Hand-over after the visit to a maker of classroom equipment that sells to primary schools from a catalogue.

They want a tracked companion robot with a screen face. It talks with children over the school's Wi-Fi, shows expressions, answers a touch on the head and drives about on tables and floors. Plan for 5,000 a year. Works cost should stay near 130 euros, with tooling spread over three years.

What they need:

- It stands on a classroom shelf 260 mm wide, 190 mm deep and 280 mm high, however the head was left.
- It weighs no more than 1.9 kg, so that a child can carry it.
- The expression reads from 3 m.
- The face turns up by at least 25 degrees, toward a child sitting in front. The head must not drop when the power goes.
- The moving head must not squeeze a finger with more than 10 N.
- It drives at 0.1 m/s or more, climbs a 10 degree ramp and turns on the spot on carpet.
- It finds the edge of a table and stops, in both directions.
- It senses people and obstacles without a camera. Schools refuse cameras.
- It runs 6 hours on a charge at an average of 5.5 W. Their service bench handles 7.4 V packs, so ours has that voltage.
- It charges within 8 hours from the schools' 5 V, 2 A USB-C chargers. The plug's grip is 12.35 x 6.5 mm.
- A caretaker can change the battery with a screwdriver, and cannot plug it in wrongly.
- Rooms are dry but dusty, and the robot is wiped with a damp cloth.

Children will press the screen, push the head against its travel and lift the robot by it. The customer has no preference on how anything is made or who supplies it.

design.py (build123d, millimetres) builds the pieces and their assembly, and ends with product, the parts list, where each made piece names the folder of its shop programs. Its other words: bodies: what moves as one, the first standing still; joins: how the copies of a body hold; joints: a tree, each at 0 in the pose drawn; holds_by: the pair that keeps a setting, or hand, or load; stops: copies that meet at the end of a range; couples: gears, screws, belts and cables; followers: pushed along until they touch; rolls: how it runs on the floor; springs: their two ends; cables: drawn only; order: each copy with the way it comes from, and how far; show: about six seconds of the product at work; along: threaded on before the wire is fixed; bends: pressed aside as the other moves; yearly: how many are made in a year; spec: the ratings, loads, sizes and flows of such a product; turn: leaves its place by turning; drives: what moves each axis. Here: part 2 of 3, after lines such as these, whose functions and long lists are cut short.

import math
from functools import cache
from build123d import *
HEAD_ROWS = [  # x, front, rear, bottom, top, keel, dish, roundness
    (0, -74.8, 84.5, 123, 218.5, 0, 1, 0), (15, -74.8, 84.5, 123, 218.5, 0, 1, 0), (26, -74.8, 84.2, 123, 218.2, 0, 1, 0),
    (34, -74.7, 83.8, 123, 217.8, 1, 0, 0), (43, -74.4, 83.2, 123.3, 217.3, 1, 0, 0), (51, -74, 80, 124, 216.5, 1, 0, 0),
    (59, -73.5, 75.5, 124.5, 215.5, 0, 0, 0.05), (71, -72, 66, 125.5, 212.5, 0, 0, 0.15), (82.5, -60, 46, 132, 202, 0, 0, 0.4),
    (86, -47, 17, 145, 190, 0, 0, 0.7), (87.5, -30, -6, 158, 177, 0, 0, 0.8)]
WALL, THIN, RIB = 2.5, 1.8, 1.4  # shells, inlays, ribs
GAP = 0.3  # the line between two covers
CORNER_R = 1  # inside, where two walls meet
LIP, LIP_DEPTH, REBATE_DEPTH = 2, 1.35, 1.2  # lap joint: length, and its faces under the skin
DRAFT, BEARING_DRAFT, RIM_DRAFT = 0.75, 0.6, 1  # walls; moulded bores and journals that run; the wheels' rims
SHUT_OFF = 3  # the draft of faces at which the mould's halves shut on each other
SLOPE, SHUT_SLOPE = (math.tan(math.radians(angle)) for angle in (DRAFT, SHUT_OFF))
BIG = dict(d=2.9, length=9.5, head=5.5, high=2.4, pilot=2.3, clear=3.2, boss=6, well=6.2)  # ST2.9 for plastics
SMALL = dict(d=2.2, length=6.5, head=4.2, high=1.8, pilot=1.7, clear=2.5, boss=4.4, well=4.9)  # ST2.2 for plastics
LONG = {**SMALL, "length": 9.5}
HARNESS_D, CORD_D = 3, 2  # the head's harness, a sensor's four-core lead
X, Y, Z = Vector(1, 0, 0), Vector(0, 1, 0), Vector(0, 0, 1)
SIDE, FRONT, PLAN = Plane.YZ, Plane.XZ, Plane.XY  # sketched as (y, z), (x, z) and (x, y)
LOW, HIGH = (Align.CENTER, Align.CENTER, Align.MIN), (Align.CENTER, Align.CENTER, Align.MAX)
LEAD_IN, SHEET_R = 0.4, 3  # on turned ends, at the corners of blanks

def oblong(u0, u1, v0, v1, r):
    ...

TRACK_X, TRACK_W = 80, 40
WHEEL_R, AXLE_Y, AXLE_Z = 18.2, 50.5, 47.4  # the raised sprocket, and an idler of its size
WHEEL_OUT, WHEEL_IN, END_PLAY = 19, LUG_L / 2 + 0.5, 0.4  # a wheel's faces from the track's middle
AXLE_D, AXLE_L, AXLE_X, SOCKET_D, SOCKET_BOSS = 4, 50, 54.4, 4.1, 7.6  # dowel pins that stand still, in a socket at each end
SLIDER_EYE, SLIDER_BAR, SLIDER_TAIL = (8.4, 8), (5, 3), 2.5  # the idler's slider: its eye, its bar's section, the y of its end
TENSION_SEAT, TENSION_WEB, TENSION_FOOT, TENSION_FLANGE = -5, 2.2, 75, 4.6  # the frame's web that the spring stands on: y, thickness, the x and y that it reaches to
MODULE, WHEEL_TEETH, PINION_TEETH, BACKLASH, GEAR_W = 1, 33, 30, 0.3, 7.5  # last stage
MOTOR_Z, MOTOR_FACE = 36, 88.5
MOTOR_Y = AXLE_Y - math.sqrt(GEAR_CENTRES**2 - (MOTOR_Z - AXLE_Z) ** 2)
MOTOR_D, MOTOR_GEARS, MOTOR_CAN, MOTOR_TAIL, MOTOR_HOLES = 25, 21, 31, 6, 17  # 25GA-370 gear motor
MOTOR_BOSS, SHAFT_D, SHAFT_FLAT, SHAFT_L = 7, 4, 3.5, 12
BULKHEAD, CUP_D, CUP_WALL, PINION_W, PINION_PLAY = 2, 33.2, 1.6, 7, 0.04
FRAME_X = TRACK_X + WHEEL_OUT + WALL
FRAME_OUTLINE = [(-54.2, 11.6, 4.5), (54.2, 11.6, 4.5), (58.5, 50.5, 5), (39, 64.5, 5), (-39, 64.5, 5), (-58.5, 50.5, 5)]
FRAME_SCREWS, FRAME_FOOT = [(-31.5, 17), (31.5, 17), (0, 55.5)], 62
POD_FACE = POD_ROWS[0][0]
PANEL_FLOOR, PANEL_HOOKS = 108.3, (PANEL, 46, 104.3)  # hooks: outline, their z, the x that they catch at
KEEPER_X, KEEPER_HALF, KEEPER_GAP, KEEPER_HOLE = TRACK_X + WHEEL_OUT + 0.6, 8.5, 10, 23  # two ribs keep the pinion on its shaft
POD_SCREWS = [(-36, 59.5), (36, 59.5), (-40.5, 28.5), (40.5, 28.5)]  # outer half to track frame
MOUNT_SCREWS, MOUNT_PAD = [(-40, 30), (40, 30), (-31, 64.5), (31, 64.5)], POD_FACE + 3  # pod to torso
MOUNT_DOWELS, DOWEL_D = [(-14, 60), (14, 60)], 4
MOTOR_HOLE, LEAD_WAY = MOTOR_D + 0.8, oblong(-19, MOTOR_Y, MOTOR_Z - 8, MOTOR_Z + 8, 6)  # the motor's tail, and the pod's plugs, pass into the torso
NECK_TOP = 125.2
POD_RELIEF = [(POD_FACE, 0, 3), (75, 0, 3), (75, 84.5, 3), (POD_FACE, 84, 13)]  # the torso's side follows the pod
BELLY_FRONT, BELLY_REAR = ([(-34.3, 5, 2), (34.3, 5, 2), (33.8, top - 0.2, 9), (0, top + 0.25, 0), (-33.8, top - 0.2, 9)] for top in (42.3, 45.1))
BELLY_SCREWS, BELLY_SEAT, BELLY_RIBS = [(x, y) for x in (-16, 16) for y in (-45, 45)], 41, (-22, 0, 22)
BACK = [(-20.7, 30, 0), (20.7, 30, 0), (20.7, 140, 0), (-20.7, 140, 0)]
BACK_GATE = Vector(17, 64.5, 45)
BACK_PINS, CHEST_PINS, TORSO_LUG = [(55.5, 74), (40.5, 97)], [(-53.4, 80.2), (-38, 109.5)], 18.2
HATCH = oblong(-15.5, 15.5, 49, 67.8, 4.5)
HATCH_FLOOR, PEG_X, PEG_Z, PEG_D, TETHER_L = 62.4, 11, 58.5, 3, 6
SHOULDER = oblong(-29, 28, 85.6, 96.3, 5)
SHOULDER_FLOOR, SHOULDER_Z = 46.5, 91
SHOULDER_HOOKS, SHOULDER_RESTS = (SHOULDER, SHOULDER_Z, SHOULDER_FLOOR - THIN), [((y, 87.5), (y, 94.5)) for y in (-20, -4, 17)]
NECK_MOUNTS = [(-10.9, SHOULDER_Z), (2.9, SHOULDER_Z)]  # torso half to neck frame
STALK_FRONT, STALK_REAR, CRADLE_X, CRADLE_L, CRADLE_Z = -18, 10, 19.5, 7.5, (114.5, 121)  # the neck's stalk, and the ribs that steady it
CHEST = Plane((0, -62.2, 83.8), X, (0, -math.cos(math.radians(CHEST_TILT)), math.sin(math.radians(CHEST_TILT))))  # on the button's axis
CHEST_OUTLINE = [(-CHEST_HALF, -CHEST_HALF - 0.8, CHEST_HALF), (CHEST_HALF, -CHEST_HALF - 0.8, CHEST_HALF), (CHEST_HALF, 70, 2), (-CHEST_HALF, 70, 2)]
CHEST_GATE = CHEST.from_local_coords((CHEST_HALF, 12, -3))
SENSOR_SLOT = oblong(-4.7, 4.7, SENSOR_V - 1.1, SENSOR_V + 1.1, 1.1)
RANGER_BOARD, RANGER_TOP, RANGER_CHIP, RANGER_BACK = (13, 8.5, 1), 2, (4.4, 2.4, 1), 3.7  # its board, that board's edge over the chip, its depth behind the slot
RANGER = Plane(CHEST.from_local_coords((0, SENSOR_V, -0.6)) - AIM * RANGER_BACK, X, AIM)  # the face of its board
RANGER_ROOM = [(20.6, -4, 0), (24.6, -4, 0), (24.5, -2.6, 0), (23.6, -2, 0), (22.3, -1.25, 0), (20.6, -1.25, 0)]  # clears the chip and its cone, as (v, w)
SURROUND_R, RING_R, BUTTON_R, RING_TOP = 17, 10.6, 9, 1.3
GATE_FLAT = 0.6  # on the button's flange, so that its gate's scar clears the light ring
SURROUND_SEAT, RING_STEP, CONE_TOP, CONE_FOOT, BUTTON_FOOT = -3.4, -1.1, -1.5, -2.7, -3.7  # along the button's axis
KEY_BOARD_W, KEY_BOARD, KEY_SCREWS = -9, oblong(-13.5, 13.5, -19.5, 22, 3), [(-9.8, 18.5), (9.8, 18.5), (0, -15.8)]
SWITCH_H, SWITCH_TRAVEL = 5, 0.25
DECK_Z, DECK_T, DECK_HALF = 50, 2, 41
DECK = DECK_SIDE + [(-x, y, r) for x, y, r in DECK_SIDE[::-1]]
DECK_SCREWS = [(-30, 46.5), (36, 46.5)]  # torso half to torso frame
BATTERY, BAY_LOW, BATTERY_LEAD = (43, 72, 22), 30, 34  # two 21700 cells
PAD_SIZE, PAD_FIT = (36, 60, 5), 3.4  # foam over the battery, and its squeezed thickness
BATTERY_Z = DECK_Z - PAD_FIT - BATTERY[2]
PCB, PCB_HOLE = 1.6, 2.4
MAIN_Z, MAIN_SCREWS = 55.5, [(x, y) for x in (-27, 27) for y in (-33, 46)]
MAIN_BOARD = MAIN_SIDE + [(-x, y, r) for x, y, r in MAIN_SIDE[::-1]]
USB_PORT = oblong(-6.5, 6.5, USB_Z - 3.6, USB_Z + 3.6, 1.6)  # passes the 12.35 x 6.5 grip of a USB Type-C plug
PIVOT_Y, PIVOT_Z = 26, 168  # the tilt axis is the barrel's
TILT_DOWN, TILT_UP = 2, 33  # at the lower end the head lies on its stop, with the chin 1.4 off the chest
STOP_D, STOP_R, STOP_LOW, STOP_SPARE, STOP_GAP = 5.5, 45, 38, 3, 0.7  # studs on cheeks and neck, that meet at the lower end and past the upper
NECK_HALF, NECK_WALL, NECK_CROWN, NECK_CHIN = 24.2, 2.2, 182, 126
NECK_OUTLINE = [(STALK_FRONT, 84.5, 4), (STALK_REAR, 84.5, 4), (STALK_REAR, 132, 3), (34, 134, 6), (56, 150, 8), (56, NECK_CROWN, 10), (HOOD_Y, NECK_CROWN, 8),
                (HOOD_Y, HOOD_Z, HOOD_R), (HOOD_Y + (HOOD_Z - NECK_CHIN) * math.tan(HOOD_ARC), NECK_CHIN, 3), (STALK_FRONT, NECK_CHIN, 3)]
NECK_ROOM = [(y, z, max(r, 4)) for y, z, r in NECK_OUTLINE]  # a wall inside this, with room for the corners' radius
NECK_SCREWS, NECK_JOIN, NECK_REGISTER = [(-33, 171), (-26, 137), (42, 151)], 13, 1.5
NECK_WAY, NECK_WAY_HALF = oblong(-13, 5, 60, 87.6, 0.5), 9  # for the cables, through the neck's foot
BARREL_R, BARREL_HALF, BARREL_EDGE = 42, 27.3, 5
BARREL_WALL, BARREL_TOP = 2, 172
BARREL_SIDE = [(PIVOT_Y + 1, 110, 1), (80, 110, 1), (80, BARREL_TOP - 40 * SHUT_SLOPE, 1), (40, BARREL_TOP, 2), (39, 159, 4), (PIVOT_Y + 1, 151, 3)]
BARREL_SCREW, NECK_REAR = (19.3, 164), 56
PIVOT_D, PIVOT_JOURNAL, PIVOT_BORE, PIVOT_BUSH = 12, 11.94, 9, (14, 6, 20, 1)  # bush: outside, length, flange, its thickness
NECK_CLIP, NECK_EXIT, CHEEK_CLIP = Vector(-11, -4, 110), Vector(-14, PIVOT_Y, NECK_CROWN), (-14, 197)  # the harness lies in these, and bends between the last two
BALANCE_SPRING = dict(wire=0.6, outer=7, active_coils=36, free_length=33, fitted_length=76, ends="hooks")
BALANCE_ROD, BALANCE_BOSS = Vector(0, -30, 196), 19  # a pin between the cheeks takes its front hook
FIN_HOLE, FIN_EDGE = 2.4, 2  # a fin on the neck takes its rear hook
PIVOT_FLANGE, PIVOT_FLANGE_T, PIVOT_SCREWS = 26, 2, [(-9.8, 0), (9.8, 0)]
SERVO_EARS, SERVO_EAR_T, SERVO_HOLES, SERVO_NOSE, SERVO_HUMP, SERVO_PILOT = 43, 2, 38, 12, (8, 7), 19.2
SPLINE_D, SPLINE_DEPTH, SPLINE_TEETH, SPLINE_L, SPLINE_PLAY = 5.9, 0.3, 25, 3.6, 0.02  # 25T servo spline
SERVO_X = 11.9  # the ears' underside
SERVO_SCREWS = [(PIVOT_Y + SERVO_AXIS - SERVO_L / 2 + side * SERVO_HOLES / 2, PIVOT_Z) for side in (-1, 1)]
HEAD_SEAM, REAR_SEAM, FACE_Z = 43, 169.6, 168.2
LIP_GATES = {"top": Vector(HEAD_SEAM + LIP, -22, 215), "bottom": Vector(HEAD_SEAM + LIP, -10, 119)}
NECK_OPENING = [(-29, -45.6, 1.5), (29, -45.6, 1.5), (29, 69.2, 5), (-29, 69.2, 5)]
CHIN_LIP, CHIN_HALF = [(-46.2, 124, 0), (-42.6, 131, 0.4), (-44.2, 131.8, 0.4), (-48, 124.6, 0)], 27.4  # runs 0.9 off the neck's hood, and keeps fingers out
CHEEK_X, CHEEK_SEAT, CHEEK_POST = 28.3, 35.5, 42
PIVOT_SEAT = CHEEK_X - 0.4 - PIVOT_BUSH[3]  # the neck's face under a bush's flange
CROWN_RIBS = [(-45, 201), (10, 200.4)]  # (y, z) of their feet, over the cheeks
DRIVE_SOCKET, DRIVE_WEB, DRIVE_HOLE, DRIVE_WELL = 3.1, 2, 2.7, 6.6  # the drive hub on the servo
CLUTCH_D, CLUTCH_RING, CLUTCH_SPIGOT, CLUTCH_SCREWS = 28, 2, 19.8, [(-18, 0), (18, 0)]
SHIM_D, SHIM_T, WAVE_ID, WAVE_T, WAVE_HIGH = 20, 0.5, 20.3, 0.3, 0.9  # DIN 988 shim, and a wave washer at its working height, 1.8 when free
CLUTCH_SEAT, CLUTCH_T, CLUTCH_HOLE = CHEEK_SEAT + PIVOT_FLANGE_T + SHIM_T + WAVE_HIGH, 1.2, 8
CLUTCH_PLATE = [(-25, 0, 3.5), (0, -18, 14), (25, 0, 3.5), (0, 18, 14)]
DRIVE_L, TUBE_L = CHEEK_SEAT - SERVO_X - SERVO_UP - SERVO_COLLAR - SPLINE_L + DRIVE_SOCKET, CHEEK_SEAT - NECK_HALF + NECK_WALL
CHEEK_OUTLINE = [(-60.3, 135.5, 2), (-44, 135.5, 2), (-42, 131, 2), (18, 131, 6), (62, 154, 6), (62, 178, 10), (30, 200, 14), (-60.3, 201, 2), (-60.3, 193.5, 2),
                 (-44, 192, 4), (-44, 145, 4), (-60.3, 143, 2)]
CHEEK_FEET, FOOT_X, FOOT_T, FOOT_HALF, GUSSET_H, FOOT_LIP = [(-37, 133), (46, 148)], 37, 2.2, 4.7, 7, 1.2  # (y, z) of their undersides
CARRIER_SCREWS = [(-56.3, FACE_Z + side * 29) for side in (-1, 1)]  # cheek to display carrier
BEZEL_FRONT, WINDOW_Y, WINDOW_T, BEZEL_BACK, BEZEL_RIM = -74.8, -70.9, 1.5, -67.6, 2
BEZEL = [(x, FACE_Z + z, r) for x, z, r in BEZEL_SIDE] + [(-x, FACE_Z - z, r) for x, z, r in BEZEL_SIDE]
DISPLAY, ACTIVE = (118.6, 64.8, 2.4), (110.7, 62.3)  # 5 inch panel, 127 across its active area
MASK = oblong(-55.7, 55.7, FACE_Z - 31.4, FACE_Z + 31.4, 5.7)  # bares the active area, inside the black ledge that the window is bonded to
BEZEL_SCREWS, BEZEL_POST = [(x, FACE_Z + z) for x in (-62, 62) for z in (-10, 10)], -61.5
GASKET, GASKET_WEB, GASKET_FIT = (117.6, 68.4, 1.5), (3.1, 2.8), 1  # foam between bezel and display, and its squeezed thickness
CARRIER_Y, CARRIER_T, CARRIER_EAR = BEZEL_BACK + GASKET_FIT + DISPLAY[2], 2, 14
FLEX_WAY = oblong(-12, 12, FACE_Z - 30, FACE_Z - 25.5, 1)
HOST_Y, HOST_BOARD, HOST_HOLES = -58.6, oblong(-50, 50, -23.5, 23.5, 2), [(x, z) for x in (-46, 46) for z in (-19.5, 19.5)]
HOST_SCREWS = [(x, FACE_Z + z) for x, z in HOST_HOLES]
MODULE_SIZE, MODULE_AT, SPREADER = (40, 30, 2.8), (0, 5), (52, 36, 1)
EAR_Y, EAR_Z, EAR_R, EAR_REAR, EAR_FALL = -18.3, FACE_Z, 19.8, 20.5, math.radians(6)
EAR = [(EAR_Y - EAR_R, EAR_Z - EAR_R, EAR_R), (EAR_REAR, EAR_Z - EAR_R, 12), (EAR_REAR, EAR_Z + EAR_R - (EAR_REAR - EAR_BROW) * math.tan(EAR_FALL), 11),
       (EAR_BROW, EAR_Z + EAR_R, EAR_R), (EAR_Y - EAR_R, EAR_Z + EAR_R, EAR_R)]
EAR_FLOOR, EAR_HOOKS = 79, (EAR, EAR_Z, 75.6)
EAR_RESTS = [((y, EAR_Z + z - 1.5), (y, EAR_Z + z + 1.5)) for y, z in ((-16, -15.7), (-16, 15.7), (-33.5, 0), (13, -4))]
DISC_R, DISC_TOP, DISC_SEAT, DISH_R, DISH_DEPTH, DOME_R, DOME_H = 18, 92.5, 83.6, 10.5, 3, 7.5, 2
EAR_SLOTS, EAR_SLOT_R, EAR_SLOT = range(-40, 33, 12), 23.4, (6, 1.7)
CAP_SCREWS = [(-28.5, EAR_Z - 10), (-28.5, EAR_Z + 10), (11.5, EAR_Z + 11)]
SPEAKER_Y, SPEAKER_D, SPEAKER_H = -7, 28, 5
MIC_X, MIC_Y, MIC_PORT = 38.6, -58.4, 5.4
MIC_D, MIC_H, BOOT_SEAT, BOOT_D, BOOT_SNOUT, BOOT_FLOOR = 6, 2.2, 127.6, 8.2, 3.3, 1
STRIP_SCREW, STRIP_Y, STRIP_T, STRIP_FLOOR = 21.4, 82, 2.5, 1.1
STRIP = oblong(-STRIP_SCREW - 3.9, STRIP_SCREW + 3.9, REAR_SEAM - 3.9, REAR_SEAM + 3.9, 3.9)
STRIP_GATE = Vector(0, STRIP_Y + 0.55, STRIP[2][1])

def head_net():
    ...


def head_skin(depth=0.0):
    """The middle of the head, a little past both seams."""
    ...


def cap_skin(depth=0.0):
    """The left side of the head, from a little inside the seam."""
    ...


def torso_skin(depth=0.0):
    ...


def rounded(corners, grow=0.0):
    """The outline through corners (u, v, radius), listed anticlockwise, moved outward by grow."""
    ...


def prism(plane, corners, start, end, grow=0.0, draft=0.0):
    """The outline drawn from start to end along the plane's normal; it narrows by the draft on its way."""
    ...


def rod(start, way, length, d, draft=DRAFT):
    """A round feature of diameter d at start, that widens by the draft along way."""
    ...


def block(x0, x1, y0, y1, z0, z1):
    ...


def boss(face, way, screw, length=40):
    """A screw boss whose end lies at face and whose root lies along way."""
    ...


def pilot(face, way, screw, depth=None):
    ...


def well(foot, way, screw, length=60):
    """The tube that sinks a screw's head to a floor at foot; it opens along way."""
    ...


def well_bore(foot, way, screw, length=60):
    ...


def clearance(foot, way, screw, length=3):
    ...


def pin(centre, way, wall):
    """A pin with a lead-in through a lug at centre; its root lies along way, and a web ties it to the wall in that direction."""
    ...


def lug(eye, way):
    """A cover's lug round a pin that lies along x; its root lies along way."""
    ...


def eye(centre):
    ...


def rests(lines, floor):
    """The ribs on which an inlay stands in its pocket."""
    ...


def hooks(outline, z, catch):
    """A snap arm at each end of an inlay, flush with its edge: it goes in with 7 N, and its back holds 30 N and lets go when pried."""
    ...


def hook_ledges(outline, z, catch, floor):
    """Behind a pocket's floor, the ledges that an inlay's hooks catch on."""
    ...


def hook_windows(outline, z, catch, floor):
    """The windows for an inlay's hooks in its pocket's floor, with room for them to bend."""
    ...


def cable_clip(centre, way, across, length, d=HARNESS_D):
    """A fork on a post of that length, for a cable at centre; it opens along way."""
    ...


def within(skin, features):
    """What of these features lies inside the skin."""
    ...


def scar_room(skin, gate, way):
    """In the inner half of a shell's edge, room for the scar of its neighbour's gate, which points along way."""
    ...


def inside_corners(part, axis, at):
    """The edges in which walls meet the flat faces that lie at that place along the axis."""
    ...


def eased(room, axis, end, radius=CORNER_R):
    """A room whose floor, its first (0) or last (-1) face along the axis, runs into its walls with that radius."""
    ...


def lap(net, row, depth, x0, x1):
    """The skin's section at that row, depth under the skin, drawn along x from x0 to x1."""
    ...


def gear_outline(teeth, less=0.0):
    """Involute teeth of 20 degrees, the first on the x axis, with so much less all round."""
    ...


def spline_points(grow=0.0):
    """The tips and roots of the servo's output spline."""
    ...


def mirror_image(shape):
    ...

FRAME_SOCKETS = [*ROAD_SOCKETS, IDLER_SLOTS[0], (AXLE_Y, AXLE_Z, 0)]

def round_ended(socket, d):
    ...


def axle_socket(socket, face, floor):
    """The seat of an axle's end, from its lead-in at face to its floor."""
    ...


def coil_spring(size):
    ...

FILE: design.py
def d_shaft(grow=0.0):
    with BuildSketch() as section:
        Circle(SHAFT_D / 2 + grow)
        with Locations((SHAFT_FLAT - SHAFT_D / 2 + grow + 1, 0)):
            Rectangle(2, SHAFT_D, mode=Mode.SUBTRACT)
    return section.sketch


def make_pinion():
    """Hollow toward the motor, over the heads of its screws. The shaft's flat drives it, retaining compound fills its play, and the pod's ribs keep it on"""
    with BuildPart() as pinion:
        add(Solid.make_loft([(Pos(0, 0, z) * gear_outline(PINION_TEETH, z * SLOPE)).outer_wire() for z in (0, PINION_W)], ruled=True))
        add(rod((0, 0, 0), Z, PINION_W - 1.5, 24, -2.5), mode=Mode.SUBTRACT)
        add(rod((0, 0, 0), Z, PINION_W - 1, 8, 2.5))
        fillet([edge for edge in pinion.edges().filter_by(GeomType.CIRCLE) if abs(edge.arc_center.Z - PINION_W + 1.5) < 0.01], 0.5)
        extrude(Pos(0, 0, PINION_W) * d_shaft(PINION_PLAY / 2), -PINION_W, taper=-BEARING_DRAFT, mode=Mode.SUBTRACT)  # for the motor's 4 mm D shaft
        add(rod((0, 0, 0), Z, 1, SHAFT_D + 0.6, -45), mode=Mode.SUBTRACT)
    return pinion.part


def sprocket_room():
    return rod((FRAME_X, AXLE_Y, AXLE_Z), -X, FRAME_X - MOTOR_FACE + 1, 2 * WHEEL_R + 1.4, SHUT_OFF)


@cache
def make_track_frame_left():
    """Carries the motor, the axles' outer ends and the tension spring"""
    motor, floor, face, end = Vector(MOTOR_FACE, MOTOR_Y, MOTOR_Z), PANEL_FLOOR - THIN, TRACK_X + WHEEL_OUT + END_PLAY, AXLE_X + AXLE_L + 0.1
    slot = SLIDER_BAR[0] / 2 + 0.2
    with BuildPart() as frame:
        add(rod(motor, X, FRAME_X - MOTOR_FACE + 1, CUP_D + 2 * CUP_WALL))
        fillet(frame.edges().group_by(Axis.X)[0], CORNER_R + CUP_WALL)
        add([well((FRAME_FOOT, y, z), X, BIG, FRAME_X - FRAME_FOOT + 1) for y, z in FRAME_SCREWS])
        low, back, top = AXLE_Z - slot - 2.8, TENSION_SEAT + TENSION_WEB, FRAME_SCREWS[2][1]  # the web hangs on a screw's well, and its flange leans on the motor's cup
        web = [(TENSION_SEAT, low, 0.4), (TENSION_FLANGE, low, 0.4), (TENSION_FLANGE, low + RIB, 0.4), (back, low + RIB, 1.2), (back, top, 0.4), (TENSION_SEAT, top, 0.4)]
        add(prism(SIDE, web, TRACK_X, FRAME_X + 1, draft=-0.6).fuse(prism(SIDE, web, TRACK_X, TENSION_FOOT, draft=0.6)))
        add(block(FRAME_X, FRAME_X + WALL, -70, 70, 0, 80))
        fillet(inside_corners(frame.part, Axis.X, FRAME_X), CORNER_R)
        add(prism(SIDE, FRAME_OUTLINE, FRAME_X + WALL, FRAME_FOOT, -0.05, -1), mode=Mode.INTERSECT)
        add(sprocket_room(), mode=Mode.SUBTRACT)
        add(prism(SIDE, oblong(TENSION_SEAT - 1, TENSION_SEAT + 3, AXLE_Z - slot, AXLE_Z + slot, 0), TRACK_X + SLIDER_BAR[1] / 2 + 0.2, TENSION_FOOT - 1, draft=-DRAFT),
            mode=Mode.SUBTRACT)  # guides the slider's tail
        for start in (face, end + 1.3):
            add([prism(SIDE, round_ended(socket, SOCKET_BOSS), start, FRAME_X + 1, draft=-DRAFT) for socket in FRAME_SOCKETS])
        add([boss((floor, y, z), -X, SMALL, 4) for y, z in POD_SCREWS])
        add([eased(rod(motor + X * BULKHEAD, X, 20, CUP_D), Axis.X, 0), rod((FRAME_X, -MOTOR_Y, MOTOR_Z), X, WALL, KEEPER_HOLE)], mode=Mode.SUBTRACT)
        add([well_bore((FRAME_FOOT, y, z), X, BIG) for y, z in FRAME_SCREWS], mode=Mode.SUBTRACT)
        add([cut for socket in FRAME_SOCKETS for cut in axle_socket(socket, face, end)], mode=Mode.SUBTRACT)
        add([pilot((floor, y, z), -X, SMALL) for y, z in POD_SCREWS], mode=Mode.SUBTRACT)
        with BuildSketch(SIDE.offset(MOTOR_FACE)):  # the gear motor's pilot and its two M3 holes
            with Locations((MOTOR_Y, MOTOR_Z)):
                Circle(MOTOR_BOSS / 2 + 0.1)
                with Locations((0, -MOTOR_HOLES / 2), (0, MOTOR_HOLES / 2)):
                    Circle(1.65)
        extrude(amount=BULKHEAD, mode=Mode.SUBTRACT)
    return frame.part


def make_track_frame_right():
    with BuildPart() as frame:
        add(mirror_image(make_track_frame_left()))
    return frame.part


# ---------------------------------------------------------------- torso
def belly_place(grow):
    return [prism(FRONT, BELLY_FRONT, 0, 100, grow), prism(FRONT, BELLY_REAR, -100, 0, grow)]


def back_place(grow):
    return prism(FRONT, BACK, -10, -90, grow, DRAFT)


def chest_place(grow):
    return prism(CHEST, CHEST_OUTLINE, -22, 20, grow)


def above_neck():
    """The neck's rim falls a little to both sides, for draft."""
    return prism(FRONT, [(-60, NECK_TOP - 60 * SLOPE, 0), (0, NECK_TOP, 0), (60, NECK_TOP - 60 * SLOPE, 0), (60, 150, 0), (-60, 150, 0)], -100, 100)


def pod_relief(grow=0.0):
    return prism(FRONT, POD_RELIEF, -100, 100, grow)


@cache
def torso_body(depth=0.0):
    """The torso's left side where the pod cuts into it, depth under the skin."""
    with BuildPart() as body:
        add(torso_skin(depth))
        add(pod_relief(depth), mode=Mode.SUBTRACT)
    return body.part


def torso_room():
    """Inside the torso's wall, rounded where the pod's relief meets the skin."""
    room = torso_body(WALL)
    relief = room.faces().filter_by(GeomType.BSPLINE, reverse=True).filter_by_position(Axis.X, POD_FACE - 2 * WALL, 100)
    return room.solid().fillet(WALL / 2, relief.edges().filter_by(GeomType.BSPLINE))


@cache
def make_torso_left():
    frame_feet = [(DECK_HALF, y, z) for y, z in DECK_SCREWS] + [(NECK_HALF, y, z) for y, z in NECK_MOUNTS]
    mounts = [(POD_FACE, y, z) for y, z in MOUNT_SCREWS]
    with BuildPart() as half:
        add(torso_body())
        add(torso_room(), mode=Mode.SUBTRACT)
        add([block(-70, GAP / 2, -100, 100, 0, 140), above_neck()], mode=Mode.SUBTRACT)
        for place in (*belly_place(GAP / 2), back_place(GAP / 2), chest_place(GAP / 2), *scar_room(torso_skin, CHEST_GATE, X)):
            add(place, mode=Mode.SUBTRACT)
        inside = [solid for spots, wall in ((BACK_PINS, Y), (CHEST_PINS, CHEST.z_dir)) for y, z in spots for solid in pin((TORSO_LUG, y, z), X, wall)]
        inside += [well(foot, X, BIG, 26) for foot in frame_feet]
        inside += [prism(SIDE, oblong(y, y + CRADLE_L, z - RIB / 2, z + RIB / 2, 0.3), CRADLE_X, 40, draft=-DRAFT)
                   for y in (STALK_FRONT - CRADLE_L, STALK_REAR) for z in CRADLE_Z]
        inside += [boss((POD_FACE - 8, y, z), X, BIG, 7) for y, z in MOUNT_SCREWS] + [prism(SIDE, SHOULDER, SHOULDER_FLOOR - THIN, 60, RIB, -1)]
        add(within(torso_body(WALL / 2), inside))
        add(eased(prism(SIDE, SHOULDER, SHOULDER_FLOOR, 60, 0.1, -1), Axis.X, 0, THIN / 2), mode=Mode.SUBTRACT)
        add([*hook_windows(*SHOULDER_HOOKS, SHOULDER_FLOOR + THIN / 2), *[well_bore(foot, X, BIG) for foot in frame_feet]], mode=Mode.SUBTRACT)
        add([pilot(face, -X, BIG) for face in mounts] + [rod((POD_FACE - 3, y, z), X, 4, DOWEL_D + 0.15) for y, z in MOUNT_DOWELS], mode=Mode.SUBTRACT)
        add([rod((POD_FACE - 4, MOTOR_Y, MOTOR_Z), X, 5, MOTOR_HOLE), prism(SIDE, LEAD_WAY, POD_FACE - 4, POD_FACE + 1, draft=-DRAFT)], mode=Mode.SUBTRACT)
    return half.part


def make_torso_right():
    with BuildPart() as half:
        add(mirror_image(make_torso_left()))
    return half.part


@cache
def make_shoulder_left():
    with BuildPart() as insert:
        add(prism(SIDE, SHOULDER, SHOULDER_FLOOR, 60, -0.1))
        add(torso_skin(), mode=Mode.INTERSECT)
        add(torso_skin(THIN), mode=Mode.SUBTRACT)
        add(within(torso_skin(THIN / 2), [*rests(SHOULDER_RESTS, SHOULDER_FLOOR), *hooks(*SHOULDER_HOOKS)]))
    return insert.part


def make_shoulder_right():
    with BuildPart() as insert:
        add(mirror_image(make_shoulder_left()))
    return insert.part


def make_belly_cover():
    feet = [(x, y, BELLY_SEAT) for x, y in BELLY_SCREWS]
    with BuildPart() as cover:
        add(belly_place(-GAP / 2))
        add(torso_skin(), mode=Mode.INTERSECT)
        add(torso_skin(WALL), mode=Mode.SUBTRACT)
        ribs = [prism(PLAN, oblong(-19, 19, y - RIB / 2, y + RIB / 2, 0.4), BATTERY_Z, 19, draft=-DRAFT) for y in BELLY_RIBS]  # carry the battery
        add(within(torso_skin(WALL / 2), [well(foot, -Z, BIG, 25) for foot in feet] + ribs))
        add([well_bore(foot, -Z, BIG) for foot in feet] + scar_room(torso_skin, BACK_GATE, -Z), mode=Mode.SUBTRACT)
    return cover.part


def make_back_panel():
    eyes = [(side * TORSO_LUG, y, z) for side in (-1, 1) for y, z in BACK_PINS]
    with BuildPart() as panel:
        add(back_place(-GAP / 2))
        add([belly_place(GAP / 2)[1], above_neck()], mode=Mode.SUBTRACT)
        add(torso_skin(), mode=Mode.INTERSECT)
        add(torso_skin(WALL), mode=Mode.SUBTRACT)
        add(within(torso_skin(WALL / 2), [prism(FRONT, HATCH, THIN - HATCH_FLOOR, -70, RIB, -1), *[lug(centre, Y) for centre in eyes]]))
        add([prism(FRONT, HATCH, -HATCH_FLOOR, -72, 0.1, -1), prism(FRONT, USB_PORT, 3 - HATCH_FLOOR, -70)], mode=Mode.SUBTRACT)
        add([eye(centre) for centre in eyes] + [rod((x, HATCH_FLOOR, PEG_Z), -Y, THIN, PEG_D, 0) for x in (-PEG_X, PEG_X)], mode=Mode.SUBTRACT)
    return panel.part


def make_hatch():
    """A soft flap over the charging socket, a little under the skin. Two beads keep it shut, and a barbed tail keeps it on the robot."""
    neck = PEG_D / 2 - 0.05
    bead = [(0, -5), (neck + 0.75, -5), (neck + 0.65, 0), (neck, 0), (neck, THIN), (neck + 0.4, THIN + 0.4), (neck - 0.4, THIN + 1.6)]
    end = THIN + TETHER_L
    tail = [(neck - 0.4, end), (neck + 0.6, end + 0.2), (neck - 0.4, end + 2), (0, end + 2)]
    pegs = [Plane((x, HATCH_FLOOR, PEG_Z), z_dir=-Y) * turned(section) for x, section in ((-PEG_X, bead + [(0, THIN + 1.6)]), (PEG_X, bead + tail))]
    with BuildPart() as hatch:
        add(prism(FRONT, HATCH, -HATCH_FLOOR, -72, -0.1))
        add(torso_skin(0.5), mode=Mode.INTERSECT)
        add(torso_skin(0.5 + THIN), mode=Mode.SUBTRACT)
        add(within(torso_skin(WALL / 2), pegs))
        add(prism(FRONT, oblong(HATCH[0][0] - 2, HATCH[0][0] + 1, PEG_Z - 3, PEG_Z + 3, 0.8), -HATCH_FLOOR, -72), mode=Mode.SUBTRACT)  # for a fingernail
    return hatch.part


def on_chest(x, v, w):
    """A point by its place across the chest, up it, and out along the button's axis."""
    return CHEST.from_local_coords((x, v, w))


def ranger_seat():
    """The sloping bed of the ranging sensor's board, and the room of its chip and beam"""
    long, wide, _ = RANGER_BOARD
    bed = RANGER * block(-long / 2 - 0.15, long / 2 + 0.15, RANGER_TOP + 0.1, -wide - 2, 0, -6)
    return [bed, prism(Plane(CHEST.origin, CHEST.y_dir, X), RANGER_ROOM, -3.2, 3.2)]


def make_chest_insert():
    eyes, out = [(side * TORSO_LUG, y, z) for side in (-1, 1) for y, z in CHEST_PINS], CHEST.z_dir
    ledge = SURROUND_SEAT - RIB
    with BuildPart() as insert:
        add(chest_place(-GAP / 2))
        add(above_neck(), mode=Mode.SUBTRACT)
        add(torso_skin(), mode=Mode.INTERSECT)
        add(torso_skin(WALL), mode=Mode.SUBTRACT)
        inside = [rod(on_chest(0, 0, ledge), out, 6, 2 * SURROUND_R + 2 * RIB), *[lug(centre, out) for centre in eyes]]
        inside += [prism(CHEST, oblong(x - RIB / 2, x + RIB / 2, SURROUND_R - 0.2, 25, 0.3), KEY_BOARD_W + 0.5, 0, draft=-DRAFT) for x in (-5.7, 5.7)]  # carry the ranging sensor
        add(within(torso_skin(WALL / 2), inside + [boss(on_chest(x, v, KEY_BOARD_W), out, SMALL, 10) for x, v in KEY_SCREWS]))
        add([rod(on_chest(0, 0, SURROUND_SEAT), out, 8, 2 * SURROUND_R + 0.1), rod(on_chest(0, 0, ledge - 1), out, 3, 26, 0)], mode=Mode.SUBTRACT)
        add([eye(centre) for centre in eyes] + [prism(CHEST, SENSOR_SLOT, -6, 3, draft=-DRAFT), *ranger_seat()], mode=Mode.SUBTRACT)
        add([pilot(on_chest(x, v, KEY_BOARD_W), out, SMALL, 6) for x, v in KEY_SCREWS], mode=Mode.SUBTRACT)
    return insert.part


def turned(section):
    """A ring or disc about z from its section (radius, z)."""
    return Solid.revolve(Face(Wire.make_polygon([(r, 0, z) for r, z in section])), 360, Axis.Z)


def make_button_surround():
    crown, edge = (RING_R + 0.1, RING_TOP - 0.1), (SURROUND_R - 0.05, -0.4)
    with BuildPart() as surround:
        with BuildSketch(FRONT):
            with BuildLine():
                Polyline(crown, (RING_R + 0.1, RING_STEP + 0.1), (SURROUND_R - 1.7, CONE_TOP - 0.1), (SURROUND_R - 1.65, SURROUND_SEAT), (SURROUND_R, SURROUND_SEAT), edge)
                ThreePointArc(edge, (SURROUND_R - 2.5, 0.75), crown)
            make_face()
        revolve(axis=Axis.Z)
    return surround.part


def make_light_ring():
    """Leads the light of the button board's lamps to the front; its skirt stands on that board."""
    with BuildPart() as light:
        with BuildSketch(FRONT):
            Polygon((BUTTON_R + 0.15, RING_TOP), (BUTTON_R + 0.15, CONE_TOP), (RING_R + 0.1, CONE_FOOT), (RING_R + 0.25, KEY_BOARD_W), (RING_R + 2, KEY_BOARD_W),
                    (RING_R + 1.85, RING_STEP - 0.2), (RING_R, RING_STEP), (RING_R - 0.05, RING_TOP), align=None)
        revolve(axis=Axis.Z)
    return light.part


def make_button():
    """Its flange keeps it behind the light ring, and its stem stands on the switch."""
    stem, under, crown, edge = KEY_BOARD_W + SWITCH_H, RING_TOP - 1.7, (0, RING_TOP + 0.2), (BUTTON_R - 0.1, RING_TOP - 0.2)
    with BuildPart() as button:
        with BuildSketch(FRONT):
            with BuildLine():
                Polyline(edge, (BUTTON_R - 0.05, CONE_TOP - 0.1), (RING_R - 0.2, CONE_FOOT), (RING_R - 0.2, BUTTON_FOOT), (BUTTON_R - 1.6, BUTTON_FOOT),
                         (BUTTON_R - 1.7, under), (1.1, under), (1, stem), (0, stem), crown)
                TangentArc(crown, edge, tangent=(1, 0))
            make_face()
        revolve(axis=Axis.Z)
        split(bisect_by=SIDE.offset(RING_R - 0.2 - GATE_FLAT), keep=Keep.BOTTOM)
    return button.part


def make_torso_frame():
    """The deck between the torso's halves: battery below, control board above"""
    bay = oblong(-BATTERY[0] / 2, BATTERY[0] / 2, -BATTERY[1] / 2, BATTERY[1] / 2, 1)
    with BuildPart() as frame:
        add(prism(PLAN, bay, DECK_Z + 1, BAY_LOW, 0.4 + 2, DRAFT))
        add(prism(PLAN, bay, DECK_Z, BAY_LOW - 1, 0.4, -DRAFT), mode=Mode.SUBTRACT)
        add(prism(PLAN, oblong(-7, 7, -41, -30, 1), BATTERY_LEAD + 3, BAY_LOW - 1, draft=-DRAFT), mode=Mode.SUBTRACT)  # the battery's lead leaves here
        add(block(-DECK_HALF, DECK_HALF, -60, 60, DECK_Z, DECK_Z + DECK_T))
        fillet(inside_corners(frame.part, Axis.Z, DECK_Z), CORNER_R)
        add(prism(PLAN, DECK, BAY_LOW, DECK_Z + DECK_T), mode=Mode.INTERSECT)
        add([boss((x, y, BELLY_SEAT), Z, BIG, DECK_Z - BELLY_SEAT + 1) for x, y in BELLY_SCREWS] + [boss((x, y, MAIN_Z), -Z, SMALL, 4.5) for x, y in MAIN_SCREWS])
        for side in (-1, 1):
            for y, z in DECK_SCREWS:
                ends = sorted((side * (DECK_HALF - 7.5), side * DECK_HALF))
                add(prism(PLAN, oblong(*ends, y - BIG["boss"] / 2, y + BIG["boss"] / 2, 0.5), DECK_Z, z - BIG["boss"] / 2, draft=0.6))
                add(pilot((side * DECK_HALF, y, z), -X * side, BIG, 8), mode=Mode.SUBTRACT)
        add([pilot((x, y, BELLY_SEAT), Z, BIG) for x, y in BELLY_SCREWS] + [pilot((x, y, MAIN_Z), -Z, SMALL) for x, y in MAIN_SCREWS], mode=Mode.SUBTRACT)
    return frame.part


def make_battery_pad():
    """Squeezed between deck and battery"""
    with BuildPart() as pad:
        with BuildSketch():
            RectangleRounded(*PAD_SIZE[:2], SHEET_R)
        extrude(amount=PAD_SIZE[2])
    return pad.part


def board(outline, holes):
    with BuildPart() as bare:
        add(prism(PLAN, outline, 0, PCB))
        with Locations(*holes):
            Hole(PCB_HOLE / 2, 2 * PCB)
    return bare.part


def make_control_board():
    """Charger, regulators, motor bridge and controller"""
    return board(MAIN_BOARD, MAIN_SCREWS)


def make_button_board():
    """Power key and the ring's lamps"""
    return board(KEY_BOARD, KEY_SCREWS)


# ---------------------------------------------------------------- neck
def neck_way(grow=0.0):
    """The cables come up through the neck's foot here."""
    return prism(SIDE, NECK_WAY, -1, NECK_WAY_HALF + grow, grow, SHUT_OFF)

def stop_stud(tip, way, rise):
    """A stud of the tilt's stops, rise degrees above the cheek's; its root lies along way."""
    centre = Vector(tip, PIVOT_Y, PIVOT_Z) + (-Y * STOP_R).rotate(Axis.X, STOP_LOW - rise)
    return rod(centre, way, CHEEK_X - NECK_HALF, STOP_D)


@cache
def neck_half():
    """What both halves of the neck frame have, drawn as the left one"""
    centre = Vector(PIVOT_SEAT, PIVOT_Y, PIVOT_Z)
    x, z = BARREL_SCREW
    apart = 2 * math.degrees(math.asin((STOP_D + (CHEEK_X - NECK_HALF - 2 * STOP_GAP) * SLOPE) / 2 / STOP_R))  # of two studs that touch
    with BuildPart() as half:
        add(prism(SIDE, NECK_OUTLINE, 0, NECK_HALF, draft=DRAFT))
        add([eased(prism(SIDE, NECK_ROOM, -1, NECK_HALF - NECK_WALL, -NECK_WALL, DRAFT), Axis.X, -1, NECK_WALL / 2), neck_way()], mode=Mode.SUBTRACT)
        add(rod(centre, -X, PIVOT_SEAT - NECK_HALF + 1, PIVOT_BUSH[2] - 1))
        fillet(inside_corners(half.part, Axis.X, NECK_HALF), CORNER_R)
        add([boss((NECK_HALF - 8.5, y, z), X, BIG, 7.5) for y, z in NECK_MOUNTS])
        add(prism(SIDE, oblong(NECK_REAR - 7, NECK_REAR - 1, z - 2.2, z + 2.2, 0.5), x - 2.3, NECK_HALF - 1, draft=-DRAFT))
        add([stop_stud(CHEEK_X - STOP_GAP, -X, rise) for rise in (-TILT_DOWN - apart, TILT_UP + STOP_SPARE + apart)])
        add([rod(centre, -X, 2.2, PIVOT_BUSH[0] + 0.6, -8), rod(centre, -X, 6, PIVOT_BUSH[0] - 0.04, 0)], mode=Mode.SUBTRACT)
        add([pilot((NECK_HALF, y, z), -X, BIG) for y, z in NECK_MOUNTS] + [pilot((x, NECK_REAR, z), -Y, SMALL, 7.5)], mode=Mode.SUBTRACT)
    return half.part


def balance_hooks():
    """Where the balance spring's hooks bear: on the front of the cheeks' pin, and at the front of the hole in the neck's fin."""
    front = BALANCE_ROD - Y * AXLE_D / 2 + X * NECK_WALL / 2
    return front, front + Y * BALANCE_SPRING["fitted_length"]


def make_neck_left():
    """Carries the servo, with its nose in a pilot under the bush, and the fin of the balance spring"""
    inner, bush_end = NECK_HALF - NECK_WALL + 0.5, PIVOT_SEAT - PIVOT_BUSH[1] + PIVOT_BUSH[3] - 0.1
    nose, (_, y, z) = Vector(SERVO_PILOT, PIVOT_Y, PIVOT_Z), balance_hooks()[1]
    fin = [(y - FIN_EDGE - 5, NECK_CROWN - 1, 0), (y + 6, NECK_CROWN - 1, 0), (y + 4, z + 3.2, 2.5), (y - FIN_EDGE, z + 3.2, 2.5), (y - FIN_EDGE, z - 5, 3)]
    with BuildPart() as half:
        add(neck_half())
        add(rod(nose, X, inner - SERVO_PILOT, PIVOT_BUSH[2] - 1))
        fillet(max(inside_corners(half.part, Axis.X, NECK_HALF - NECK_WALL), key=lambda edge: edge.length), CORNER_R)
        add([rod(nose, X, 3, SERVO_NOSE + 0.1, 0), rod(nose, X, 0.8, SERVO_NOSE + 0.9, -40), rod(nose - Y * SERVO_HUMP[0], X, 1.4, SERVO_HUMP[1] + 0.6, -2),
             rod((bush_end, PIVOT_Y, PIVOT_Z), X, 1, PIVOT_BUSH[0] - 0.04, 0)], mode=Mode.SUBTRACT)
        add(prism(SIDE, fin, 0, NECK_WALL))
        add(rod((0, y + FIN_HOLE / 2, z), X, NECK_WALL, FIN_HOLE, 0), mode=Mode.SUBTRACT)
        add([boss((SERVO_X + SERVO_EAR_T, y, z), X, SMALL, inner - SERVO_X - SERVO_EAR_T) for y, z in SERVO_SCREWS])
        add([boss((NECK_JOIN, y, z), X, BIG, inner - NECK_JOIN) for y, z in NECK_SCREWS])
        add([pilot((SERVO_X + SERVO_EAR_T, y, z), X, SMALL, 7.5) for y, z in SERVO_SCREWS], mode=Mode.SUBTRACT)
        add([pilot((NECK_JOIN, y, z), X, BIG, inner - NECK_JOIN - 0.5) for y, z in NECK_SCREWS], mode=Mode.SUBTRACT)
    return half.part


def neck_exit(grow=0.0):
    """The harness is laid into this slot in the neck's crown before the halves close."""
    half, long = HARNESS_D / 2 + 0.2, 4 - NECK_EXIT.X
    mouth = half + (long + half) * SHUT_SLOPE
    return prism(Plane(NECK_EXIT), [(-half, -half, half - 0.1), (long, -mouth, 0), (long, mouth, 0), (-half, half, half - 0.1)], -4, 2, grow)


def make_neck_right():
    """Its wells reach across to the left half's bosses, and their collars register on them"""
    feet = [Vector(NECK_JOIN, y, z) for y, z in NECK_SCREWS]
    with BuildPart() as half:
        add(mirror_image(neck_half()))
        add(cable_clip(NECK_CLIP, X, Y, NECK_HALF - 1 + NECK_CLIP.X))
        add([well(foot + X * NECK_REGISTER, -X, BIG, NECK_JOIN + NECK_REGISTER + NECK_HALF - 1) for foot in feet])
        add([well_bore(foot, -X, BIG) for foot in feet] + [rod(foot, X, NECK_REGISTER, BIG["boss"] + 0.06, 10) for foot in feet] + [neck_exit()], mode=Mode.SUBTRACT)
    return half.part


@cache
def barrel(depth=0.0):
    """The neck block's barrel about the tilt axis; its sides narrow to the rear, for draft."""
    half, radius, edge = BARREL_HALF - depth, BARREL_R - depth, BARREL_EDGE - depth
    sections = []
    for angle in range(-105, 31, 15):
        out = Vector(0, math.cos(math.radians(angle)), math.sin(math.radians(angle)))
        wide, narrow = (half - r * out.Y * SLOPE for r in (6, radius))
        plane = Plane((0, PIVOT_Y, PIVOT_Z), X, X.cross(out))
        sections.append(plane * rounded([(-wide, 6 + depth, 0), (wide, 6 + depth, 0), (narrow, radius, edge), (-narrow, radius, edge)]))
    return Solid.make_loft(sections)


def make_neck_cover():
    x, z = BARREL_SCREW
    feet = [(side * x, NECK_REAR, z) for side in (-1, 1)]
    with BuildPart() as cover:
        add(prism(SIDE, BARREL_SIDE, -40, 40))
        add(barrel(), mode=Mode.INTERSECT)
        add(barrel(BARREL_WALL), mode=Mode.SUBTRACT)
        add(within(barrel(BARREL_WALL / 2), [well(foot, Y, SMALL, 14) for foot in feet]))
        add([well_bore(foot, Y, SMALL) for foot in feet], mode=Mode.SUBTRACT)
    return cover.part


def make_drive_hub():
    """The left journal: it sits on the servo's spline, and its flange drives the cheek by friction; z = 0 is the flange's seat"""
    top, floor = PIVOT_FLANGE_T + SHIM_T + WAVE_HIGH - 0.2, DRIVE_SOCKET + DRIVE_WEB - DRIVE_L
    with BuildPart() as hub:
        Cylinder(CLUTCH_D / 2, PIVOT_FLANGE_T, align=LOW)
        add(rod((0, 0, 0), -Z, DRIVE_L, PIVOT_D, -BEARING_DRAFT))  # its draft leaves 0.1 of play in the cheek and 0.2 in the bush
        chamfer(hub.edges().group_by(Axis.Z)[0], LEAD_IN)
        add(rod((0, 0, PIVOT_FLANGE_T), Z, top - PIVOT_FLANGE_T, CLUTCH_SPIGOT, -5))  # centres shim and washer
        add([rod((0, 0, PIVOT_FLANGE_T), Z, top, CLUTCH_SPIGOT - 3, 5), rod((0, 0, floor), Z, top - floor, DRIVE_WELL)], mode=Mode.SUBTRACT)
        Hole(DRIVE_HOLE / 2)
        extrude(Pos(0, 0, -DRIVE_L) * Face(Wire.make_polygon(spline_points(SPLINE_PLAY))), DRIVE_SOCKET, Z, mode=Mode.SUBTRACT)
        add(rod((0, 0, -DRIVE_L), Z, 0.8, SPLINE_D + 0.6, -45), mode=Mode.SUBTRACT)
    return hub.part


def make_clutch_plate():
    """Screwed down on the cheek's posts, it holds the wave washer at its working height"""
    with BuildPart() as plate:
        add(prism(PLAN, CLUTCH_PLATE, 0, CLUTCH_T))
        Hole(CLUTCH_HOLE / 2)
        with Locations(*CLUTCH_SCREWS):
            Hole(SMALL["clear"] / 2)
    return plate.part


def make_balance_spring():
    return coil_spring(BALANCE_SPRING)


def make_pivot_tube():
    """The right journal, screwed to its cheek; z = 0 is the flange's seat"""
    with BuildPart() as tube:
        Cylinder(PIVOT_FLANGE / 2, PIVOT_FLANGE_T, align=LOW)
        Cylinder(PIVOT_JOURNAL / 2, TUBE_L, align=HIGH)
        Hole(PIVOT_BORE / 2, 30)
        chamfer(tube.edges().group_by(Axis.Z)[0], LEAD_IN)
        chamfer(tube.edges().group_by(Axis.Z)[-1].sort_by(SortBy.RADIUS)[0], LEAD_IN)
        with Locations(*PIVOT_SCREWS):
            Hole(SMALL["clear"] / 2, 5)
    return tube.part


# ---------------------------------------------------------------- head
def seam_row(side):
    return len(HEAD_ROWS) - 1 + side * [row[0] for row in HEAD_ROWS].index(HEAD_SEAM)


def face_opening(grow=GAP / 2):
    return prism(FRONT, BEZEL, 60, 100, grow)


def strip_opening(grow=GAP / 2):
    return prism(FRONT, STRIP, -78, -110, grow)


def neck_opening():
    return prism(PLAN, NECK_OPENING, 100, 163, 0.2, DRAFT)


@cache
def head_band():
    """The middle of the head between the caps, with a lip under each."""
    with BuildPart() as band:
        add(head_skin())
        add(head_skin(WALL), mode=Mode.SUBTRACT)
        for side in (-1, 1):
            lip = head_skin(LIP_DEPTH) & block(side * (HEAD_SEAM - 1), side * (HEAD_SEAM + LIP), -100, 100, 100, 240)
            add(block(side * (HEAD_SEAM - GAP / 2), side * 60, -100, 100, 100, 240) - lip, mode=Mode.SUBTRACT)
        add([face_opening(), strip_opening()], mode=Mode.SUBTRACT)
    return band.part


def make_head_top():
    with BuildPart() as shell:
        add(head_band())
        add([block(-60, 60, -100, 100, 100, REAR_SEAM + GAP / 2), *scar_room(head_skin, STRIP_GATE, Z)], mode=Mode.SUBTRACT)
        for side in (-1, 1):  # lugs for the rear strip's screws
            x, tab = side * STRIP_SCREW, STRIP_Y - THIN
            post = prism(PLAN, oblong(x - 2.2, x + 2.2, tab - 7.2, tab, 0.5), REAR_SEAM - 2.6, 205, draft=-DRAFT)
            web = prism(PLAN, oblong(x - 1.2, x + 1.2, tab - 1, 90, 0.5), STRIP[2][1] + 0.5, 205, draft=-DRAFT)
            add(within(head_skin(WALL / 2), [post, web]))
            add(pilot((x, tab + 0.1, REAR_SEAM), -Y, LONG, 8), mode=Mode.SUBTRACT)
        for x in (-CHEEK_X - WALL / 2, CHEEK_X + WALL / 2):  # ribs that bring a hand's weight down on the cheeks
            add(within(head_skin(WALL / 2), [prism(PLAN, oblong(x - 4, x + 4, y - RIB / 2, y + RIB / 2, 0.3), z, 220, draft=-0.6) for y, z in CROWN_RIBS]))
    return shell.part


def chin_lip():
    low, high = (min(z for _, z, _ in CHIN_LIP), max(z for _, z, _ in CHIN_LIP))
    ends = [(-CHIN_HALF, low, 0), (CHIN_HALF, low, 0), (CHIN_HALF - 0.3, high, 0), (0.3 - CHIN_HALF, high, 0)]
    return prism(SIDE, CHIN_LIP, -CHIN_HALF, CHIN_HALF) & prism(FRONT, ends, 30, 60)


def make_head_bottom():
    feet = [(side * FOOT_X, y, z) for side in (-1, 1) for y, z in CHEEK_FEET]
    mics = [(side * MIC_X, MIC_Y, BOOT_SEAT) for side in (-1, 1)]
    with BuildPart() as shell:
        add(head_band())
        add([block(-60, 60, -100, 100, REAR_SEAM - GAP / 2, 240), neck_opening()], mode=Mode.SUBTRACT)
        tabs = [prism(PLAN, oblong(x - 2.8, x + 2.8, STRIP_Y - THIN + 0.1, STRIP_Y, 0.4), REAR_SEAM + 2.4, 150, draft=-DRAFT) for x in (-STRIP_SCREW, STRIP_SCREW)]
        pads = [rod(seat, -Z, 5, BOOT_D) for seat in mics]
        add(within(head_skin(WALL / 2), [boss(foot, -Z, BIG, 20) for foot in feet] + tabs + pads))
        add(chin_lip())
        add([pilot(foot, -Z, BIG, 12) for foot in feet] + [clearance((x, STRIP_Y - 3, REAR_SEAM), Y, SMALL, 4) for x in (-STRIP_SCREW, STRIP_SCREW)], mode=Mode.SUBTRACT)
        add([rod(seat, Z, 5, BOOT_D + 0.2) for seat in mics] + [rod(Vector(seat) + Z, -Z, 9, MIC_PORT - 0.5) for seat in mics], mode=Mode.SUBTRACT)
    return shell.part


def make_microphone_boot():
    """Grips the capsule, and leads the sound in through its snout; z = 0 is its shoulder."""
    top = BOOT_FLOOR + MIC_H + 0.3
    with BuildPart() as boot:
        add(rod((0, 0, 0), Z, top, BOOT_D - 0.1, -DRAFT))
        Cylinder(MIC_PORT / 2, BOOT_SNOUT, align=HIGH)
        chamfer(boot.edges().group_by(Axis.Z)[0], 0.5)
        add([rod((0, 0, -BOOT_SNOUT), Z, BOOT_SNOUT + top, 2), rod((0, 0, BOOT_FLOOR), Z, top, MIC_D - 0.3, 0)], mode=Mode.SUBTRACT)
    return boot.part


@cache
def make_cap_left():
    feet = [(CHEEK_POST, y, z) for y, z in CAP_SCREWS]
    speaker = Vector(EAR_FLOOR - THIN, SPEAKER_Y, EAR_Z)
    with BuildPart() as cap:
        add(cap_skin())
        add(cap_skin(WALL), mode=Mode.SUBTRACT)
        add(block(20, HEAD_SEAM + GAP / 2, -100, 100, 100, 240), mode=Mode.SUBTRACT)
        add(lap(head_net(), seam_row(1), REBATE_DEPTH, 40, HEAD_SEAM + LIP + 0.1), mode=Mode.SUBTRACT)
        add([face_opening(), *[room for gate in LIP_GATES.values() for room in scar_room(cap_skin, gate, X)]], mode=Mode.SUBTRACT)
        add(within(cap_skin(WALL / 2), [prism(SIDE, EAR, EAR_FLOOR - THIN, 92, THIN, -1)]))
        add(prism(SIDE, EAR, EAR_FLOOR, 92, 0.1, -1), mode=Mode.SUBTRACT)
        add([well(foot, X, BIG, EAR_FLOOR - CHEEK_POST - 1) for foot in feet] + hook_ledges(*EAR_HOOKS, EAR_FLOOR))
        add(rod(speaker + X * 0.5, -X, 3, SPEAKER_D + 2 * RIB, -DRAFT))  # the speaker's seat
        add([rod(speaker, -X, 3, SPEAKER_D + 0.15), rod(speaker, X, THIN, SPEAKER_D - 3, 0)], mode=Mode.SUBTRACT)
        add([well_bore(foot, X, BIG, 40) for foot in feet] + hook_windows(*EAR_HOOKS, EAR_FLOOR), mode=Mode.SUBTRACT)
    return cap.part


def make_cap_right():
    with BuildPart() as cap:
        add(mirror_image(make_cap_left()))
    return cap.part


@cache
def make_ear_left():
    centre = Vector(DISC_SEAT, EAR_Y, EAR_Z)
    with BuildPart() as ear:
        add(prism(SIDE, EAR, EAR_FLOOR, 92, -0.1))
        add(cap_skin(), mode=Mode.INTERSECT)
        add(cap_skin(THIN), mode=Mode.SUBTRACT)
        inside = [rod(centre - X * RIB, X, 8, 2 * DISC_R + 2.7), *rests(EAR_RESTS, EAR_FLOOR), *hooks(*EAR_HOOKS)]
        add(within(cap_skin(THIN / 2), inside))
        add([rod(centre, X, 8, 2 * DISC_R + 0.3), rod(centre - X * 2, X, 3, 2 * DISC_R - 12, 0)], mode=Mode.SUBTRACT)
        with BuildSketch(SIDE.offset(EAR_FLOOR)):  # the speaker's slots
            with Locations((EAR_Y, EAR_Z)):
                with Locations(*[Rot(0, 0, angle) * Pos(EAR_SLOT_R, 0) for angle in EAR_SLOTS]):
                    SlotOverall(*EAR_SLOT)
        extrude(amount=12, mode=Mode.SUBTRACT)
    return ear.part


def make_ear_right():
    with BuildPart() as ear:
        add(mirror_image(make_ear_left()))
    return ear.part


def make_ear_disc():
    top = DISC_TOP - DISC_SEAT
    floor = top - DISH_DEPTH
    with BuildPart() as disc:
        with BuildSketch(FRONT):
            with BuildLine():
                Polyline((DISH_R + 1, top), (DISH_R, top - 0.4), (DISH_R - 1.2, floor), (DOME_R, floor))
                TangentArc((0, floor + DOME_H), (DOME_R, floor), tangent=(1, 0))
                Line((0, floor + DOME_H), (0, floor + DOME_H - THIN))
                TangentArc((0, floor + DOME_H - THIN), (DOME_R - 0.4, floor - THIN), tangent=(1, 0))
                Polyline((DOME_R - 0.4, floor - THIN), (DISH_R + 0.2, floor - THIN), (DISH_R + 2, top - 2.1), (DISC_R - 3.2, top - 2.8), (DISC_R - 1.9, top - 4.6),
                         (DISC_R - 1.8, 0), (DISC_R, 0), (DISC_R - 0.1, top - 4))
                Spline((DISC_R - 0.1, top - 4), (DISC_R - 2.4, top - 1), (DISH_R + 1, top), tangents=[(-0.05, 1), (-1, 0.06)])
            make_face()
        revolve(axis=Axis.Z)
    return disc.part


def make_rear_strip():
    with BuildPart() as strip:
        add(prism(FRONT, STRIP, -STRIP_Y, -STRIP_Y - STRIP_T, -GAP / 2, 3))
        with Locations(*[Plane((side * STRIP_SCREW, STRIP_Y + STRIP_T, REAR_SEAM), z_dir=Y) for side in (-1, 1)]):
            CounterBoreHole(SMALL["clear"] / 2, SMALL["well"] / 2 - 0.1, STRIP_T - STRIP_FLOOR)
    return strip.part


def make_bezel():
    ledge = WINDOW_Y + WINDOW_T + 0.1
    with BuildPart() as bezel:
        add(prism(FRONT, BEZEL, -BEZEL_BACK, -BEZEL_FRONT, -GAP / 2, 1))
        fillet(bezel.faces().sort_by(Axis.Y)[0].edges(), 0.6)
        add([prism(FRONT, BEZEL, -ledge, 76, -BEZEL_RIM, -3), prism(FRONT, MASK, 66, 70)], mode=Mode.SUBTRACT)
        add([boss((x, BEZEL_POST, z), -Y, SMALL, BEZEL_POST - BEZEL_BACK + 0.5) for x, z in BEZEL_SCREWS])
        add([pilot((x, BEZEL_POST, z), -Y, SMALL, 5.6) for x, z in BEZEL_SCREWS], mode=Mode.SUBTRACT)
    return bezel.part


def window_outline():
    return rounded([(x, z - FACE_Z, r) for x, z, r in BEZEL], -BEZEL_RIM - 0.2)


def make_window():
    with BuildPart() as window:
        extrude(Face(window_outline()), WINDOW_T, Z)
    return window.part


def gasket_opening():
    (long, wide, _), (end, side) = GASKET, GASKET_WEB
    return oblong(end - long / 2, long / 2 - end, side - wide / 2, wide / 2 - side, 2 * SHEET_R)


def make_display_gasket():
    """Keeps dust from the panel and takes up its play"""
    with BuildPart() as gasket:
        with BuildSketch():
            RectangleRounded(*GASKET[:2], 3 * SHEET_R)
            add(Face(rounded(gasket_opening())), mode=Mode.SUBTRACT)
        extrude(amount=GASKET[2])
    return gasket.part


def make_display_carrier():
    """Presses the display against the bezel, and carries the head's board"""
    back, wide, high = CARRIER_Y + CARRIER_T, DISPLAY[0] / 2, DISPLAY[1] / 2
    with BuildPart() as carrier:
        add(prism(FRONT, oblong(-wide, wide, FACE_Z - high - 1.2, FACE_Z + high + 1.2, 9), -CARRIER_Y, -back))
        for side in (-1, 1):
            rib = sorted(FACE_Z + side * (high + off) for off in (0.1, 1.2))  # locates the display
            add(prism(FRONT, oblong(-45, 45, *rib, 0.3), -CARRIER_Y, DISPLAY[2] - 0.5 - CARRIER_Y))
            for reach, start, end in ((0, back, BEZEL_POST), (5.4, BEZEL_POST, BEZEL_POST + RIB)):  # the ear's step, and the ear
                add(prism(FRONT, oblong(*sorted((side * (wide - 2), side * (wide + reach))), FACE_Z - CARRIER_EAR, FACE_Z + CARRIER_EAR, 0.5), -start, -end))
            for y, z in CARRIER_SCREWS:
                ends = sorted((side * (CHEEK_X - 7.5), side * CHEEK_X))
                add(prism(FRONT, oblong(*ends, z - 2.2, z + 2.2, 0.5), -back + 0.5, -y - 2.6, draft=DRAFT))
                add(pilot((side * CHEEK_X, y, z), -X * side, LONG, 8), mode=Mode.SUBTRACT)
        add([boss((x, HOST_Y, z), -Y, SMALL, HOST_Y - back + 0.5) for x, z in HOST_SCREWS])
        add([pilot((x, HOST_Y, z), -Y, SMALL, 6) for x, z in HOST_SCREWS] + [clearance((x, BEZEL_POST, z), Y, SMALL) for x, z in BEZEL_SCREWS], mode=Mode.SUBTRACT)
        add(prism(FRONT, FLEX_WAY, -CARRIER_Y, -back), mode=Mode.SUBTRACT)
    return carrier.part


def make_head_board():
    """Carries the processor module, the amplifier and the sockets of the head"""
    return board(HOST_BOARD, HOST_HOLES)


def make_heat_spreader():
    """Bonded to the processor module's shield"""
    with BuildPart() as plate:
        with BuildSketch():
            RectangleRounded(*SPREADER[:2], SHEET_R)
        extrude(amount=SPREADER[2])
    return plate.part


@cache
def cheek_plate():
    """What both sides of the head's frame have, drawn as the left one: cap, face and bottom shell are screwed to it"""
    plate, pin_end = CHEEK_X + WALL, BALANCE_ROD + X * (AXLE_L / 2 + 0.1)
    with BuildPart() as cheek:
        add(prism(SIDE, CHEEK_OUTLINE, CHEEK_X, plate))
        add([boss((CHEEK_POST, y, z), -X, BIG, CHEEK_POST - plate + 1) for y, z in CAP_SCREWS] + [stop_stud(NECK_HALF + STOP_GAP, X, 0)])
        add(rod(BALANCE_ROD + X * BALANCE_BOSS, X, CHEEK_X - BALANCE_BOSS + 1, SOCKET_BOSS))
        for y, z in CHEEK_FEET:
            inner, low, high = FOOT_HALF - RIB, z + 0.1, z + FOOT_T - 0.1
            half = [(inner, low, 0.2), (inner, z - FOOT_LIP, 0.4), (FOOT_HALF, z - FOOT_LIP, 0.4), (FOOT_HALF, z + GUSSET_H, 0.4), (inner, z + GUSSET_H, 0.4),
                    (inner, high, 0.4)]  # a channel, for stiffness, with two lips that straddle the shell's boss
            add(prism(SIDE, [(y + u, v, r) for u, v, r in half] + [(y - u, v, r) for u, v, r in half[::-1]], FOOT_X + 3.6, plate - 1, draft=-DRAFT))
            slot = [(FOOT_X - 1.6, y - 1.6, 1.55), (FOOT_X + 5, y - 1.75, 0), (FOOT_X + 5, y + 1.75, 0), (FOOT_X - 1.6, y + 1.6, 1.55)]  # open along the draw
            add(prism(PLAN, slot, z - 1, z + 3), mode=Mode.SUBTRACT)
        add([*axle_socket((BALANCE_ROD.Y, BALANCE_ROD.Z, 0), BALANCE_BOSS, pin_end.X), rod(pin_end, X, CHEEK_X - pin_end.X, AXLE_D - 1.4, -DRAFT)], mode=Mode.SUBTRACT)
        add([pilot((CHEEK_POST, y, z), -X, BIG, CHEEK_POST - plate) for y, z in CAP_SCREWS], mode=Mode.SUBTRACT)
        add([clearance((CHEEK_X, y, z), X, SMALL) for y, z in CARRIER_SCREWS], mode=Mode.SUBTRACT)
    return cheek.part


def cheek_pivot(hub_face, screw_face, spots):
    """A cheek with its pivot's bore, whose boss ends at hub_face, and two screw bosses that end at screw_face."""
    root, centre = CHEEK_X + WALL - 1, Vector(hub_face, PIVOT_Y, PIVOT_Z)
    faces = [Vector(screw_face, PIVOT_Y, PIVOT_Z + u) for u, _ in spots]
    with BuildPart() as cheek:
        add(cheek_plate())
        add([rod(centre, -X, hub_face - root, PIVOT_D + 4), *[boss(face, -X, SMALL, screw_face - root) for face in faces]])
        add([rod(centre, -X, 4.6, PIVOT_D + 0.6, -4), rod(centre, -X, 10, PIVOT_D, 0), *[pilot(face, -X, SMALL, 6) for face in faces]], mode=Mode.SUBTRACT)
    return cheek.part
